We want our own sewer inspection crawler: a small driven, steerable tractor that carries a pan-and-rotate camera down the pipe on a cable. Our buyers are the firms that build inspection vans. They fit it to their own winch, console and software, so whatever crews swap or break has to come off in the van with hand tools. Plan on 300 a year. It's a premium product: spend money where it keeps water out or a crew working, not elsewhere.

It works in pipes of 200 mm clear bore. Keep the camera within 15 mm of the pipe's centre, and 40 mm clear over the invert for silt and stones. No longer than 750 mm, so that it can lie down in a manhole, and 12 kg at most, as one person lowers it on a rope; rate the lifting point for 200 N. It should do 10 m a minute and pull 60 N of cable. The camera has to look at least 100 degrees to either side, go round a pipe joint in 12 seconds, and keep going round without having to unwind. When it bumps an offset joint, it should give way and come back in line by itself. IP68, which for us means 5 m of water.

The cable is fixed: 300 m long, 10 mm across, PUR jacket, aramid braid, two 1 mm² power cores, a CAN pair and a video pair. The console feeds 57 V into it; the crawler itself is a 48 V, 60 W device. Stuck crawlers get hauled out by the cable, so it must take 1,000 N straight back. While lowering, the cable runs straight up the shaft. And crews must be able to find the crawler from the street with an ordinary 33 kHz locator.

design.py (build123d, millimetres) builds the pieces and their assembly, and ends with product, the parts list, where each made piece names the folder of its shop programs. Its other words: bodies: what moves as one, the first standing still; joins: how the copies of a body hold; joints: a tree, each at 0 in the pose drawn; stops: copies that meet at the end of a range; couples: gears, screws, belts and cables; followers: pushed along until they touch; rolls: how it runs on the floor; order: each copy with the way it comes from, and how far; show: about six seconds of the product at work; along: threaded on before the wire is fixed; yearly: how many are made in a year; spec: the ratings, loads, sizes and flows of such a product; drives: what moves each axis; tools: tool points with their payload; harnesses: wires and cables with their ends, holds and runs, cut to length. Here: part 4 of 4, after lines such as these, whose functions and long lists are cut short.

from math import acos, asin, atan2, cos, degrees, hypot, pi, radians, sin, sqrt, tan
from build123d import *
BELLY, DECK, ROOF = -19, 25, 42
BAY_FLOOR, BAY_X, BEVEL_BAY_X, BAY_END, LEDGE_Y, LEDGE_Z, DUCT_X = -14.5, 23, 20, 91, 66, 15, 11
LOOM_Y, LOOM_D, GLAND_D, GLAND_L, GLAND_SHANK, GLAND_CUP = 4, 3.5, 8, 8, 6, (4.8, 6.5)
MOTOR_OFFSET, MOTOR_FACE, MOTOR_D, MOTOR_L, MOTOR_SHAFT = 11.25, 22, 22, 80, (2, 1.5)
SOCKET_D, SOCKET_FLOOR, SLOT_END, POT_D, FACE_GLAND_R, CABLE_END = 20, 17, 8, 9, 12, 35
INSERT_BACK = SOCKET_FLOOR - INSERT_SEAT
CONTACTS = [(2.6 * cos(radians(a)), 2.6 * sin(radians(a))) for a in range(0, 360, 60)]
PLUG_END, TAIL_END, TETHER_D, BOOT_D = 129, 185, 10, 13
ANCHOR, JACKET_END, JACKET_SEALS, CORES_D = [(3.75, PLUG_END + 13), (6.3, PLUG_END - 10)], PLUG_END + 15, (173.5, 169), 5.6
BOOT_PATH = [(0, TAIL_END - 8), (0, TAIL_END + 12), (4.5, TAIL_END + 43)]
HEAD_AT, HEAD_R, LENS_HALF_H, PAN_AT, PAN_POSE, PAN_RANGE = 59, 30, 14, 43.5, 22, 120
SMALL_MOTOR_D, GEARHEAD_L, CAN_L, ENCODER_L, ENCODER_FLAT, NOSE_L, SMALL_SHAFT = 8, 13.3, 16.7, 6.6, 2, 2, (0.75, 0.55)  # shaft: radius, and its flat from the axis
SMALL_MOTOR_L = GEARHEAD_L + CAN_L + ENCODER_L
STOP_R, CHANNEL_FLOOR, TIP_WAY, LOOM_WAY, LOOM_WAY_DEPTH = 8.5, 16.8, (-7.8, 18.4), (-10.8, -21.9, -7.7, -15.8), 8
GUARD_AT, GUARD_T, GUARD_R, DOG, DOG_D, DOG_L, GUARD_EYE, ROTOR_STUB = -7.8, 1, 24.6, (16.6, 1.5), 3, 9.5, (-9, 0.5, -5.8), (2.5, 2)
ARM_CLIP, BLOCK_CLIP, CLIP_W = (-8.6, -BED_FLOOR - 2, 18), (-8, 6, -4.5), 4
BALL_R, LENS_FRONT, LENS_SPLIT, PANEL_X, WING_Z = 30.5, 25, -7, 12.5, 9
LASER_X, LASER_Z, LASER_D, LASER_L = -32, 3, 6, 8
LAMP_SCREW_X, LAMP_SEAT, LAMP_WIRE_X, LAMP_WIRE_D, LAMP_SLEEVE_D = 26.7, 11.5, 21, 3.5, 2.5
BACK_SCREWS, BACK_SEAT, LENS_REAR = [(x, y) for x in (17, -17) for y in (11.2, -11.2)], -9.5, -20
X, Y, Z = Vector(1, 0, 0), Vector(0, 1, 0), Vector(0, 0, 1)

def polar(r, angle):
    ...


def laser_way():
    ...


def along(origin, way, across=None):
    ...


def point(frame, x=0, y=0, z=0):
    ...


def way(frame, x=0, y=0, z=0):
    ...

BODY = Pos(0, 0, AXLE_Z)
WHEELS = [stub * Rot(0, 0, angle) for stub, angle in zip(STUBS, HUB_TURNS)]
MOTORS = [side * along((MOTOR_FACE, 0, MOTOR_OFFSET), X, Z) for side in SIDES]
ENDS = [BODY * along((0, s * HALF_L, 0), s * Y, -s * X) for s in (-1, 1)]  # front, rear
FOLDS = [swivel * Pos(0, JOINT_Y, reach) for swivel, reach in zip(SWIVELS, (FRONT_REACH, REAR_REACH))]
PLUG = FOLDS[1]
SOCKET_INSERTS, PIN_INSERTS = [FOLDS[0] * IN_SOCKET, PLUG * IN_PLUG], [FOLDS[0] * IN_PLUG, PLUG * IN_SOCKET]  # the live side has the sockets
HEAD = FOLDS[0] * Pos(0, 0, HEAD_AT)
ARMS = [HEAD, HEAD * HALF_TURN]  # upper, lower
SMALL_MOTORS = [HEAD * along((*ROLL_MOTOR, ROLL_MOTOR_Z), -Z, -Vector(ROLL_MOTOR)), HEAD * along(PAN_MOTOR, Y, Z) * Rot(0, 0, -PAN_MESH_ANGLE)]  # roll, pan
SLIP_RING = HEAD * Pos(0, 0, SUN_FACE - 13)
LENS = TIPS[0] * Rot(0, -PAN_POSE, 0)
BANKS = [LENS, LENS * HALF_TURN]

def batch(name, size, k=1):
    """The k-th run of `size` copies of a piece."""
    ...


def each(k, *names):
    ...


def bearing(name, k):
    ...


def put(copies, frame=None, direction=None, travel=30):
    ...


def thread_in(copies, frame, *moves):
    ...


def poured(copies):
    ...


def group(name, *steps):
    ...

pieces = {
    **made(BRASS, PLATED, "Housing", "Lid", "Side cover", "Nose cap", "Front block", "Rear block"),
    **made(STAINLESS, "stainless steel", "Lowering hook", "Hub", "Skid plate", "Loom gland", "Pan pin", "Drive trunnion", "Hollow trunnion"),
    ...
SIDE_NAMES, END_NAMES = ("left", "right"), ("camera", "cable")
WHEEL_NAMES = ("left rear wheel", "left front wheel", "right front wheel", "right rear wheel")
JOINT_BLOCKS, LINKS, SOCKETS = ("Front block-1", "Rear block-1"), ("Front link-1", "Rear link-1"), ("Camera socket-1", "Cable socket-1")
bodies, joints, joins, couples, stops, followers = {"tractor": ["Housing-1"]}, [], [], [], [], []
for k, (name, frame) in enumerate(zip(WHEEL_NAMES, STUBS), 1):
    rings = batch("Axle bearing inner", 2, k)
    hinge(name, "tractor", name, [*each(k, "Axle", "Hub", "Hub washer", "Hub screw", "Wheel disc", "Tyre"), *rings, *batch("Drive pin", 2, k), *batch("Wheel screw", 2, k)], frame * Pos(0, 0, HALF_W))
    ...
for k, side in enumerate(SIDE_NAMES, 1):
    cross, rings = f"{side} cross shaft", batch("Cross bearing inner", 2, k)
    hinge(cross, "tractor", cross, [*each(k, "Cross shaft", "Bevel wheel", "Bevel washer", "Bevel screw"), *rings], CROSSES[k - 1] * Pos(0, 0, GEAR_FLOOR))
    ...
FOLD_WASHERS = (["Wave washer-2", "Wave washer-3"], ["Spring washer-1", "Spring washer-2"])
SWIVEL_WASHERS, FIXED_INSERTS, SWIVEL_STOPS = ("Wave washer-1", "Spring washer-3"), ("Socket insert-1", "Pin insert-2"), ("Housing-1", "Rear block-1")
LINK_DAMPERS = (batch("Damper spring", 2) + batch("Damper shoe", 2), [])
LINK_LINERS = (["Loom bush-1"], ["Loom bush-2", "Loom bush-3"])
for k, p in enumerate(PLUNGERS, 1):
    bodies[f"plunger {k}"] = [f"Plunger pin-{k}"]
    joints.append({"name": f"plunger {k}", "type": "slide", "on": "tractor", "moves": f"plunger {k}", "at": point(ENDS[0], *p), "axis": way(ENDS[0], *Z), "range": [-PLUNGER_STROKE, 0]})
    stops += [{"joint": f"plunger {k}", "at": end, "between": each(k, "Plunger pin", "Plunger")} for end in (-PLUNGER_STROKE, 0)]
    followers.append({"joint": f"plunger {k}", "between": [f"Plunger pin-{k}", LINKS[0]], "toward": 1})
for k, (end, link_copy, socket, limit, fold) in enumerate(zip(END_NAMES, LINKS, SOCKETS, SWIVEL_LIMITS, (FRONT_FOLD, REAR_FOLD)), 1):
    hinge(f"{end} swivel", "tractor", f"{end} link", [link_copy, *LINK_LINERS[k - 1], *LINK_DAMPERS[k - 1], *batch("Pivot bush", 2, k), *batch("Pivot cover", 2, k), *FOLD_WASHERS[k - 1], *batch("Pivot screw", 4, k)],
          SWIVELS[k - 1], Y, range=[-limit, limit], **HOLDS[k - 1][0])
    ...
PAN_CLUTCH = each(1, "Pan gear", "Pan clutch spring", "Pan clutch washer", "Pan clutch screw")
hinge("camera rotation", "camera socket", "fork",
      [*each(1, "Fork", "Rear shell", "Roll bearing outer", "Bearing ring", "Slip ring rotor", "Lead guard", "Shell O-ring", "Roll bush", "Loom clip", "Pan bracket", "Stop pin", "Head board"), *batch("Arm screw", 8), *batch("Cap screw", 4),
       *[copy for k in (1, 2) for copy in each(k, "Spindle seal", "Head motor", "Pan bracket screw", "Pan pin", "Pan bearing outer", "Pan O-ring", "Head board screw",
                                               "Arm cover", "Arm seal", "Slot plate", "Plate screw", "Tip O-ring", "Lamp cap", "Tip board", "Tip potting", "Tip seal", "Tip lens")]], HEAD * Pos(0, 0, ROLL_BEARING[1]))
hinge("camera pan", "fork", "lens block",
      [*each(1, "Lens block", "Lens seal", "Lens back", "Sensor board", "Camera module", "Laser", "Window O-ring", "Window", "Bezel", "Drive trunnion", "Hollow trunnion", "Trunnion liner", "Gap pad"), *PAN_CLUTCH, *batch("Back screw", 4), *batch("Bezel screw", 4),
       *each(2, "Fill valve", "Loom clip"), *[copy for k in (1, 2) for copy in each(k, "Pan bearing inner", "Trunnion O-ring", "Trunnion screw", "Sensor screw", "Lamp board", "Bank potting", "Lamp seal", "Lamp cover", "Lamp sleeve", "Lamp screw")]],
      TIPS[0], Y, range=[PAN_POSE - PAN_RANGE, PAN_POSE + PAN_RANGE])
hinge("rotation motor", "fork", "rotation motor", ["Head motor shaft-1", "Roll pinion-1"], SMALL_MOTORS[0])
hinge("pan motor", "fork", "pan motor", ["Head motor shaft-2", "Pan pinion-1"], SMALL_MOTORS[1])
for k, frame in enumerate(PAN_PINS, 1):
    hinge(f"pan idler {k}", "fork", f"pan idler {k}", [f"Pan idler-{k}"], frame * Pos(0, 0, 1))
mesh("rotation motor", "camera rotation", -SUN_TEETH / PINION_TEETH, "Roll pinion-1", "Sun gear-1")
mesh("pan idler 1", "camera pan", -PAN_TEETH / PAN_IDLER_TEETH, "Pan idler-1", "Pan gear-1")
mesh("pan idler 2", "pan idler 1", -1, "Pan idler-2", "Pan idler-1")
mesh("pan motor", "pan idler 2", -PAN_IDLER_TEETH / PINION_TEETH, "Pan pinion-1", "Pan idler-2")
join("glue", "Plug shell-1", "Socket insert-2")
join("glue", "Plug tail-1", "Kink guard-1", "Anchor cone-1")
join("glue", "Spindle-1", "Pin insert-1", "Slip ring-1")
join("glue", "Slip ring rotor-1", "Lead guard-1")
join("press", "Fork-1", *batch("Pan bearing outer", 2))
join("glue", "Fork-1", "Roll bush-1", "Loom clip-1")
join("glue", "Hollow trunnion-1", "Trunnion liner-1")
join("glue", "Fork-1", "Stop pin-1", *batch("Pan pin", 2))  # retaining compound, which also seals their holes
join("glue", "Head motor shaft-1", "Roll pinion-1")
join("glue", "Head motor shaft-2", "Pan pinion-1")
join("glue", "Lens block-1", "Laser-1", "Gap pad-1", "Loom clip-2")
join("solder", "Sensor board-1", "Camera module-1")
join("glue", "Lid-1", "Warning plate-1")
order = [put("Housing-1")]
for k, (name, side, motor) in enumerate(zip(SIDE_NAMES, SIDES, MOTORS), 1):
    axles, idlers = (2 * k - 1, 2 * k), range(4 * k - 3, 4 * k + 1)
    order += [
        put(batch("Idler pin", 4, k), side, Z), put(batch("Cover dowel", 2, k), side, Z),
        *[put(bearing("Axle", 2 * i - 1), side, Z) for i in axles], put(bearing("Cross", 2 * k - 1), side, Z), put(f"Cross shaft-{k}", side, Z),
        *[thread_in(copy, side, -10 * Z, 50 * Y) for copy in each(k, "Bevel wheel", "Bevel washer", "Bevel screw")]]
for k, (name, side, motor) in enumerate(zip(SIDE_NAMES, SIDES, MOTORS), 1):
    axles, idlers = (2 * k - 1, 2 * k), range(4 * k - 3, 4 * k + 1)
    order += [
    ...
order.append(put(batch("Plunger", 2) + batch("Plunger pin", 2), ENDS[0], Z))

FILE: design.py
for k, (name, end, link_copy, socket) in enumerate(zip(END_NAMES, ENDS, LINKS, SOCKETS), 1):
    order += [
        group(f"{name} link", put(link_copy), put(f"Pivot bush-{2 * k - 1}", end, Y), put(f"Pivot bush-{2 * k}", end, -Y), *[put(copy, end, Z, 50) for copy in LINK_LINERS[k - 1]],
              *[put(copy, end, -Y) for copy in LINK_DAMPERS[k - 1]]),
        group(f"{name} skid", put(f"Skid plate-{k}"), put(f"Lower swivel pin-{k}", end, Y)),
        group(f"{name} joint", put(JOINT_BLOCKS[k - 1]), put(f"Upper swivel pin-{k}", end, Y), put(SWIVEL_WASHERS[k - 1], end, -Y, 40), put(f"@{name} link", end, -Y, 45),
              put(f"@{name} skid", end, -Y), put(batch("Skid screw", 2, k), end, -Y)),
        put(f"@{name} joint", end, Z), put(batch(("Front block screw", "Block screw")[k - 1], 2), end, Z),
        # Gland and socket are potted onto their loom on the bench; the gland goes ahead through the link.
        group(f"{name} gland", put(f"Loom gland-{k}"), poured(f"Gland potting-{k}"), put(f"Gland O-ring-{k}", end, -Z)),
        group(f"{name} socket", put(socket), put(f"Key pin-{k}", end, Z), put(f"Pivot bush-{2 * k + 3}", end, X), put(f"Pivot bush-{2 * k + 4}", end, -X),
              put(FIXED_INSERTS[k - 1], end, Z), poured(f"Socket potting-{k}")),
        put(f"@{name} gland", end, Z, 85), put(f"Gland clip-{k}", end, Y), put(f"@{name} socket", end, Z, 40),
        *[put(copies, end, out) for washer, i, out in zip(FOLD_WASHERS[k - 1], (2 * k - 1, 2 * k), (X, -X)) for copies in (washer, f"Pivot cover-{i}", batch("Pivot screw", 2, i))]]
order += [
    put(["Power board-1", "Control board-1"], BODY, Z), put(batch("Board screw", 6), BODY, Z), put("Lid seal-1", BODY, Z),
    group("lid", put("Lid-1"), put("Fill valve-1", BODY, Z), put("Hook O-ring-1", BODY, Z), put("Lowering hook-1", BODY, Z),
          put(batch("Hook screw", 2), BODY, Z), put("Hook stay screw-1", BODY, -Z), put("Warning plate-1", BODY, Z)),
    put("@lid", BODY, Z), put(batch("Lid screw", 8), BODY, Z),
    *[put(copies, end, Z, 40) for k, end in enumerate(ENDS, 1) for copies in (f"Nose cap-{k}", batch("Nose screw", 2, k))],

    group("imager", put("Sensor board-1"), put("Camera module-1", LENS, Z)),
    group("lens block", put("Lens block-1"), *[put(f"Trunnion O-ring-{k}", bank, Y) for k, bank in enumerate(BANKS, 1)],
          *[put(copies, LENS, Z) for copies in ("Window O-ring-1", "Window-1", "Bezel-1", batch("Bezel screw", 4), "Laser-1", batch("Lamp board", 2))],
          *[put(copies, LENS, -Z, 35) for copies in ("Gap pad-1", "@imager", batch("Sensor screw", 2), "Loom clip-2")], poured(batch("Bank potting", 2)), poured(batch("Lamp seal", 2)),
          *[put(batch(name, 2), LENS, Z) for name in ("Lamp cover", "Lamp sleeve", "Lamp screw")]),
    group("lens back", put("Lens back-1"), put("Lens seal-1", LENS, Z)),
    *[group(f"lamp cap {k}", put(f"Lamp cap-{k}"), put(f"Tip board-{k}", HEAD, Z), poured(f"Tip potting-{k}"), put(f"Tip lens-{k}", HEAD, Z), poured(f"Tip seal-{k}")) for k in (1, 2)],
    *[group(name, put(host), put(each(k, "Head motor", "Head motor shaft"), motor, -Z), put(gear, motor, Z))
      for k, (name, host, gear, motor) in enumerate(zip(("roll drive", "pan drive"), ("Roll bush-1", "Pan bracket-1"), ("Roll pinion-1", "Pan pinion-1"), SMALL_MOTORS), 1)],
    # Slip ring and pin insert are bonded onto their shoulders from the spindle's two open ends.
    group("spindle", put("Spindle-1"), put(each(1, "Slip ring", "Slip ring rotor"), HEAD, Z), put("Pin insert-1", HEAD, -Z), put("Spindle O-ring-1", HEAD, -Z)),
    group("rear shell", put("Rear shell-1"), put("Spindle seal-1", HEAD, -Z), *[put(copies, HEAD, Z, 35) for copies in ("Spindle seal-2", bearing("Roll", 1), "Bearing ring-1")],
          put("@spindle", HEAD, -Z), *[put(copy, HEAD, Z) for copy in each(1, "Roll clutch washer", "Roll clutch spring", "Sun gear", "Spindle nut", "Lead guard")]),
    *[group(f"arm cover {k}", put(f"Arm cover-{k}"), put(f"Arm seal-{k}", arm, -Y)) for k, arm in enumerate(ARMS, 1)],
    group("camera", put("Fork-1"), put(batch("Slot plate", 2), HEAD, Z, 70), put(batch("Plate screw", 2), HEAD, Z, 70), put("@roll drive", HEAD, -Z, 45), put("Loom clip-1", HEAD, -Y),
          *[put(copies, arm, Y) for k, arm in enumerate(ARMS, 1) for copies in (f"Pan O-ring-{k}", bearing("Pan", k))],
          put("@lens block", HEAD, Z, 60), put("Hollow trunnion-1", HEAD, -Y), put("Trunnion liner-1", HEAD, -Y), put("Drive trunnion-1", HEAD, Y), put("Stop pin-1", HEAD, Y),
          # The pan loom is led out through the trunnion while the lens block is still open; panned to its stop, the block turns its back to the driver.
          thread_in(batch("Trunnion screw", 2), LENS, -6 * Z, 80 * X),
          thread_in("Pan idler-2", HEAD, 8 * Z, 20 * Y), *[put(copies, HEAD, Y) for copies in ("Pan idler-1", batch("Pan pin", 2), *PAN_CLUTCH)],
          *[put(copies, HEAD, -Z) for copies in ("@pan drive", batch("Pan bracket screw", 2), "Head board-1", batch("Head board screw", 2))],
          thread_in("@lens back", LENS, -Z, 80 * X),
          *[thread_in(f"Back screw-{k}", LENS, -14.7 * Z, -2.5 * Z - 0.4 * y * Y, 80 * X) for k, (_, y) in enumerate(BACK_SCREWS, 1)], thread_in("Fill valve-2", LENS, -7 * Z, 60 * X),
          *[put(copies, HEAD, Z) for copies in (batch("Tip O-ring", 2), "@lamp cap 1", "@lamp cap 2", batch("Cap screw", 4))],
          *[put(copies, arm, Y) for k, arm in enumerate(ARMS, 1) for copies in (f"@arm cover {k}", batch("Arm screw", 4, k))],
          put("Shell O-ring-1", HEAD, -Z), put("@rear shell", HEAD, -Z, 50)),
    put("@camera", HEAD, Z), put("Lock O-ring-1", HEAD, -X), put("Lock screw-1", HEAD, -X),

    group("tail", put("Plug tail-1"), put("Jacket O-ring-2", PLUG, Z), put("Jacket O-ring-1", PLUG, Z), put("Kink guard-1", PLUG, Z), poured("Anchor cone-1"), put("Tail O-ring-1", PLUG, -Z)),
    group("plug", put("Plug shell-1"), put("Plug O-ring-1", PLUG, -Z), put("Plug nut-1", PLUG, Z, 120), put("Plug sleeve-1", PLUG, Z, 90), put("Sleeve screw-1", PLUG, X), put("Sleeve screw-2", PLUG, -X),
          put("Sonde-1", PLUG, Z, 70), put("Blanking plug-1", PLUG, Z), put("@tail", PLUG, Z, 40), put("Socket insert-2", PLUG, -Z)),
    put("@plug", PLUG, Z)]
for k, (name, frame) in enumerate(zip(WHEEL_NAMES, WHEELS), 1):
    order += [group(f"hub {k}", put(f"Hub-{k}"), put(batch("Drive pin", 2, k), frame, Z)), *[put(copy, frame, Z) for copy in (f"@hub {k}", f"Hub washer-{k}", f"Hub screw-{k}")],
              group(name, put(f"Wheel disc-{k}"), poured(f"Tyre-{k}")), put(f"@{name}", frame, Z), put(batch("Wheel screw", 2, k), frame, Z)]

# 48 V, 1.2 A: from the console, whose stop button cuts it; 2 A fuse on the power board, whose D4 clamps surges under the 76 V that its converter bears.
#   300 m of 1 mm2 cores lose 13 V at full load, so the console gives 57 V, and the crawler's ground stands up to 6.3 V over the console's.
#   CAN bears 8 V of that; the video leaves balanced and through capacitors, from the power board's line driver U2.
#   A fast current limiter in each of the four signal cores (F2 to F5) blocks a short to the supply, and clamp diodes take the first microsecond.
# 24 V, 2 A: power board U1, through the board link to the control board, whose U4 gives 3.3 V, 0.1 A.
# Drive motors: control board U2 and U3 (limited to 0.85 A each), encoders to U1, through the motor leads on J3 and J4.
#   Hauled back without supply, they feed the 24 V rail: power board D3 clamps it at 31 V while control board U1 wakes on it,
#   and U1 shorts both windings whenever VMON is over 27 V.
# CAM24, 0.3 A: control board F1 (0.5 A), through the camera loom, the plug and the slip ring; head board U3 gives 5 V, 0.5 A, and U4 3.3 V.
# Rotation and pan motors: head board U2 and U8, encoders to U1, through their leads on J2 and J3.
#   The rotation's true angle comes from the head board's gravity sensor U9; the pan is homed on its stop pin.
# Lamps: 18 V, 0.14 A, from head board U10, dimmed by Q1; each string of the two banks has its own 23 mA sink. Camera module and laser: 5 V, with I2C for the focus, through the pan loom.
# CAN and video are twisted pairs in the tether; the looms inside are too short to need that.
BUS = [("GND", "black"), ("CANH", "yellow"), ("CANL", "green"), ("VIDP", "white"), ("VIDN", "blue")]
MOTOR_COLOURS = ("red", "black", "brown", "blue", "yellow", "green")
harnesses = []


def harness(name, ends, via, wires, holds=None, cover=None, **more):
    harnesses.append({"name": name, "ends": ends, "holds": holds or {}, "runs": [{"via": via, "cover": cover} if cover else via], "wires": wires, **more})


def place(frame, at, **ways):
    return {"at": point(frame, *at), **{key: way(frame, *direction) for key, direction in ways.items()}}


def led(frame, *points):
    return [point(frame, *p) for p in points]


def on_board(copy, ref, frame=None, out=None, **more):
    return {"board": copy, "ref": ref, **({"out": way(frame, *out)} if frame else {}), **more}


def six_ways(copy, by, frame, z, out, spread=1):
    hand = -1 if copy.startswith("Socket insert") else 1  # sockets are numbered the other way round, so that like numbers meet
    pins = {str(k): point(frame, hand * spread * x, spread * y, z) for k, (x, y) in enumerate(CONTACTS, 1)}
    return {"on": copy, "by": by, **place(frame, (0, 0, z), out=out), "pins": pins}


def held(copy, frame, at, direction):
    return {"by": copy, **place(frame, at, along=direction)}


def glued(copy, frame, at, direction, **more):
    return {"by": "glue", "on": copy, **place(frame, at, along=direction), **more}


def straight(size, amps, *nets, to=range(1, 10), power=None):
    """Pin to pin; the first two wires carry the current."""
    return [[net, f"a.{k}", f"b.{pin}", f"{power if power and k < 3 else size} {colour}", amps if k < 3 else 0.05] for k, ((net, colour), pin) in enumerate(zip(nets, to), 1)]


TETHER_NETS = [("+48V", "red"), *BUS]
harnesses.append({
    "name": "Tether", "after": "@tail",
    "ends": {"a": six_ways("Socket insert-2", "solder", SOCKET_INSERTS[1], 0, -Z), "b": {"on": "Plug tail-1", "by": "strip", **place(PLUG, (0, 0, JACKET_END + 0.5), along=Z)},
             "drum": {"by": "open", "body": "cable socket", **place(PLUG, (0, 106, 250), out=(0, -0.92, 0.39))}},
    "holds": {"anchor": held("Anchor cone-1", PLUG, (0, 0, PLUG_END), Z), "seal": held("Jacket O-ring-1", PLUG, (0, 0, JACKET_SEALS[0]), Z),
              "guard": held("Kink guard-1", PLUG, (0, 2.7, TAIL_END + 36), (0, 0.22, 0.98))},
    "runs": [["a", 131, *led(PLUG, *[(*polar(4.2, k * pi / 3), 49 + 4.2 * k) for k in range(16)]), "anchor", 15.5, "b"],
             ["b", 29, "seal", 47.7, *led(PLUG, (0, *BOOT_PATH[1])), "guard", 129, *led(PLUG, (0, 17, 251), (0, 31, 260), (0, 56, 264), (0, 83, 259)), "drum"]],
    "wires": straight("0.25 mm2", 1.2, *TETHER_NETS, power="1 mm2"),
    "cables": [{"kind": "6x0.25 white twisted-pair PUR camera cable, two cores enlarged for power, with aramid braid", "d": TETHER_D, "colour": "white", "from": "b", "to": "drum",
                "cores": [[net, str(k), str(k), *((f"{colour} 1 mm2", 1.2) if k < 3 else (colour, 0.05))] for k, (net, colour) in enumerate(TETHER_NETS, 1)]}]})
for k, (name, end, fold, board, ref, supply, amps, slack) in enumerate(zip(END_NAMES, ENDS, FOLDS, ("Control board-1", "Power board-1"), ("J2", "J1"), ("CAM24", "+48V"), (0.3, 1.2), (48, 63)), 1):
    insert = FIXED_INSERTS[k - 1]
    harnesses.append({
        "name": f"{name.title()} loom", "after": board,
        "ends": {"a": on_board(board, ref, fitted_in_place=True), "b": {**six_ways(insert, "solder", fold, INSERT_BACK, -Z), "after": insert}},
        "holds": {"gland": held(f"Gland potting-{k}", end, (0, LOOM_Y, -GLAND_CUP[1] / 2), Z), "socket": held(f"Socket potting-{k}", fold, (0, 0, SLOT_END + 1), Z)},
        # The sleeve is a closed PUR hose, cast 3 mm deep into the resin at both ends; behind it the resin wets each wire.
        "runs": [["a", 41, *led(end, (0, 19, -30), (0, 11, -25), (0, LOOM_Y, -19.5), (0, LOOM_Y, -14)), "gland"], {"via": ["gland", slack, "socket"], "cover": "sleeve"}, ["socket", 4, "b"]],
        "wires": straight("AWG26 flex", amps, (supply, "red"), *BUS)})
harness("Board link", {"a": on_board("Control board-1", "J1"), "b": on_board("Power board-1", "J2", keyed="either way round gives the same circuit")}, ["a", 27, *led(BODY, (0, 0, 25)), "b"],
        straight("AWG24 PTFE", 2, ("+24V", "red"), BUS[0], *[(f"{net}>{net}_IN", colour) for net, colour in BUS[1:]], to=range(6, 0, -1)), after="Control board-1")
MOTOR_WAYS = ([50, *led(BODY, (16, -52, 29), (19, -58, 23), (21, -61, 15), (17, -63.5, 6))],
              [56, *led(BODY, (-15, -8, 29), (-17, 0, 20), (-20.5, 8, 11)), "wall", 55, *led(BODY, (-20.5, 54, 10), (-16, 63, 6))])
for k, (name, motor, via) in enumerate(zip(SIDE_NAMES, MOTORS, MOTOR_WAYS), 1):
    s = name[0].upper()
    harness(f"{name.title()} motor leads", {"a": on_board("Control board-1", f"J{k + 2}", keyed="by the length of the leads"), "b": six_ways(f"Drive motor-{k}", "lead", motor, -MOTOR_L, -Z, 0.4)},
            ["a", *via, "b"], straight("AWG26 PTFE", 0.85, *zip(f"{s}M1 {s}M2 +3V3 GND {s}A {s}B".split(), MOTOR_COLOURS)),
            {"wall": glued("Housing-1", BODY, (1.5 - BAY_X, 25, 11), Y, after="@right gearmotor")} if "wall" in via else None, after="Control board-1")

HEAD_BUS = straight("AWG30 flex", 0.3, ("CAM24", "red"), *BUS)
harness("Slip ring stator leads", {"a": six_ways("Pin insert-1", "solder", PIN_INSERTS[0], 0, -Z), "b": six_ways("Slip ring-1", "lead", SLIP_RING, 0, -Z)},
        ["a", 56, *led(SLIP_RING, *[(*polar(3.8, k * pi / 3), k * 0.35 - 6.4) for k in range(13)]), "b"], HEAD_BUS, after="Slip ring-1")
# Rotor, guard and board turn as one, so these leads never move; their loop lets them be plugged and unplugged with the rear shell held off.
harness("Slip ring rotor leads", {"a": six_ways("Slip ring rotor-1", "lead", SLIP_RING, 14.5, Z, 0.3), "b": on_board("Head board-1", "J1", fitted_in_place=True)},
        ["a", 12, *led(HEAD, (-3.5, 1, -4)), "eye", 52, *led(HEAD, (-17, 3, -5.5), (-17, 11, -5.5), (-9, 19, -4.5)), "b"], HEAD_BUS,
        {"eye": held("Lead guard-1", HEAD, GUARD_EYE, -X)}, after="Lead guard-1")
HEAD_MOTOR_WAYS = ([60, *led(HEAD, (-22, 1, -3), (-21, -9, -5), (-14, -18, -4.5), (-9.3, -20.6, 1), (-8.6, -21.5, 11)), "motor", 15, *led(HEAD, (-8.5, -21.5, 28))],
                   [27, *led(HEAD, (0, -12, -4), (4, -14, -5.3))])
for k, (name, s, motor, via) in enumerate(zip(("Rotation", "Pan"), "TP", SMALL_MOTORS, HEAD_MOTOR_WAYS), 1):
    flat = motor * along((0, -ENCODER_FLAT, ENCODER_L / 2 - SMALL_MOTOR_L - 1), -Y)
    harness(f"{name} motor leads", {"a": on_board("Head board-1", f"J{k + 1}", fitted_in_place=True, keyed="the pan motor's leads reach only J3; both plugs have the same pin order"),
                                    "b": six_ways(f"Head motor-{k}", "lead", flat, 0, Z, 0.3)},
            ["a", *via, "b"], straight("AWG32 flex", 0.2, *zip(f"{s}M1 {s}M2 +3V3 GND {s}A {s}B".split(), MOTOR_COLOURS)),
            {"motor": glued("Head motor-1", HEAD, (-6.9, -21.6, 21), Z)} if "motor" in via else None, after="Head board-1")
# Its fine wires lie loose in the liner, untwisted with the lens straight ahead; 26 mm on the axis take 120 degrees each way, 4,600 a metre of the 5,400 they bear.
harness("Pan loom", {"a": on_board("Head board-1", "J4", fitted_in_place=True), "b": on_board("Sensor board-1", "J1", LENS, -Z, after="@imager")},
        ["a", 33, *led(HEAD, (-12.5, -16.5, -3), (-9.3, -18.4, 2)), "arm", 70, *led(HEAD, (-9.6, -17.8, 27), (-9, -21, 36), (-3.5, -25.5, 40.5), (0, -21, PAN_AT), (0, -8, PAN_AT)), *led(LENS, (0, 3, -1), (-3, 6, -4)), "block", 10, "b"],
        straight("AWG32 flex", 0.1, ("+18V", "red"), ("LAMP", "brown"), ("+5V", "orange"), BUS[0], *BUS[3:], ("LASER", "violet"), ("SCL", "yellow"), ("SDA", "green")),
        {"arm": held("Loom clip-1", HEAD, ARM_CLIP, Z), "block": held("Loom clip-2", LENS, BLOCK_CLIP, -X)}, after="Head board-1")
TIP_DABS = ([(-8, 17.5, 10), (-8.7, 17.5, 26), (-9.3, 17.5, 42)], [(-6, 16.5, 13), (-6, 16.5, 25), (-9.3, 17.5, 43)])
TIP_WAYS = (led(HEAD, (-11.5, 17.5, -4), (*TIP_WAY, 0)), led(HEAD, (-7.5, -14, -4), (-9.2, -16.6, 1)))
for k, (name, s, cuts, bank) in enumerate((("Upper", 1, (24, 17, 17, 31), 28), ("Lower", -1, (24, 13, 20, 30), 24)), 1):
    harness(f"{name} tip lamp wires", {"a": on_board("Head board-1", f"J{k + 4}", HEAD, -Z), "b": on_board(f"Tip board-{k}", "J1", HEAD, -Z, after=f"Tip board-{k}")},
            ["a", cuts[0], *TIP_WAYS[k - 1], "dab 1", cuts[1], "dab 2", cuts[2], "dab 3", cuts[3], *led(HEAD, (-7, s * 18, 52.7), (-1, s * 18.5, 57.5)), "b"],
            straight("AWG32 flex", 0.02, (f"TIP{k}>TIP", "red"), ("LAMP", "brown")),
            {f"dab {n}": glued("Fork-1", HEAD, (x, s * y, z), Z, after="Fork-1") for n, (x, y, z) in enumerate(TIP_DABS[k - 1], 1)}, after=f"@lamp cap {k}")
    harness(f"Lamp bank wires {k}", {"a": on_board("Sensor board-1", f"J{k + 1}", LENS, -Z), "b": on_board(f"Lamp board-{k}", "J1", LENS, -Z)},
            ["a", bank, *led(LENS, (s * 19, 1.5, -3.5), (s * LAMP_WIRE_X, 0, 0)), "b"],
            straight("AWG32 flex", 0.05, ("+18V", "red"), ("LAMP", "brown")), after="@imager")
harness("Laser leads", {"a": on_board("Sensor board-1", "J4", LENS, -Z), "b": {"on": "Laser-1", "by": "lead", "pitch": 0.8, **place(LENS, (LASER_X + 1.5, 0, -2.5), out=-laser_way(), row=Y)}},
        ["a", 23, *led(LENS, (-15, 0, -2), (-20, 0, -5)), "b"], straight("AWG32 flex", 0.02, ("+5V", "red"), ("LASERK", "black")), after="@imager")

product = {
    "name": "Sewer inspection crawler with pan-and-rotate camera",
    "yearly": 300,
    "pieces": pieces,
    "bodies": bodies,
    "joins": joins,
    "joints": joints,
    "stops": stops,
    "couples": couples,
    "followers": followers,
    "rolls": {"along": [0, -1, 0], "wheels": [[name, f"Tyre-{k}"] for k, name in enumerate(WHEEL_NAMES, 1)]},
    # Wheels: 25 mN m x 111 x 2 x 0.55 = 3 N m a side, 3.3 at the current limit; the tyres slip at 2.5. 6,600 rpm gives 30 rpm, or 0.2 m/s.
    # Camera: 0.08 N m at each gearhead (0.1 for seconds), times 5.6 for rotation and 3.7 for pan, less the meshes; the clutches slip at 0.55 and 0.28.
    "drives": [*[{"joint": WHEEL_NAMES[2 * k - 2], "by": each(k, "Drive motor", "Drive motor shaft"), "rated": 3, "peak": 3.3, "speed": 180} for k in (1, 2)],
               {"joint": "camera rotation", "by": each(1, "Head motor", "Head motor shaft"), "rated": 0.35, "peak": 0.5, "speed": 35},
               {"joint": "camera pan", "by": each(2, "Head motor", "Head motor shaft"), "rated": 0.2, "peak": 0.28, "speed": 55}],
    "tools": [{"on": "Window-1", "at": point(LENS, z=LENS_FRONT), "payload_kg": 0}],
    "harnesses": harnesses,
    "order": order,
    "show": [{"light": True, "seconds": 0.4}, {"move": {"roll": 250, "camera pan": PAN_POSE}, "seconds": 1.5}, {"move": {"camera pan": PAN_POSE + 90}, "seconds": 1},
             {"move": {"camera rotation": 360}, "seconds": 2.2, "steady": True}, {"move": {"camera pan": PAN_POSE - 60}, "seconds": 1},
             {"move": {"roll": 0, "camera pan": 0}, "seconds": 1.3}, {"move": {"cable fold": 60, "camera swivel": 15, "cable swivel": 20}, "seconds": 1}],
    "spec": {"grams": 10500, "volts": 48, "watts": 60, "ip": 68,
             "loads": [{"on": "Lowering hook-1", "newtons": 200, "way": [0, 0, 1], "at": point(BODY, 0, -67, ROOF + 12)},
                       {"on": "Plug tail-1", "newtons": 1000, "way": [0, 1, 0], "at": point(PLUG, z=TAIL_END - 10)}]},
}
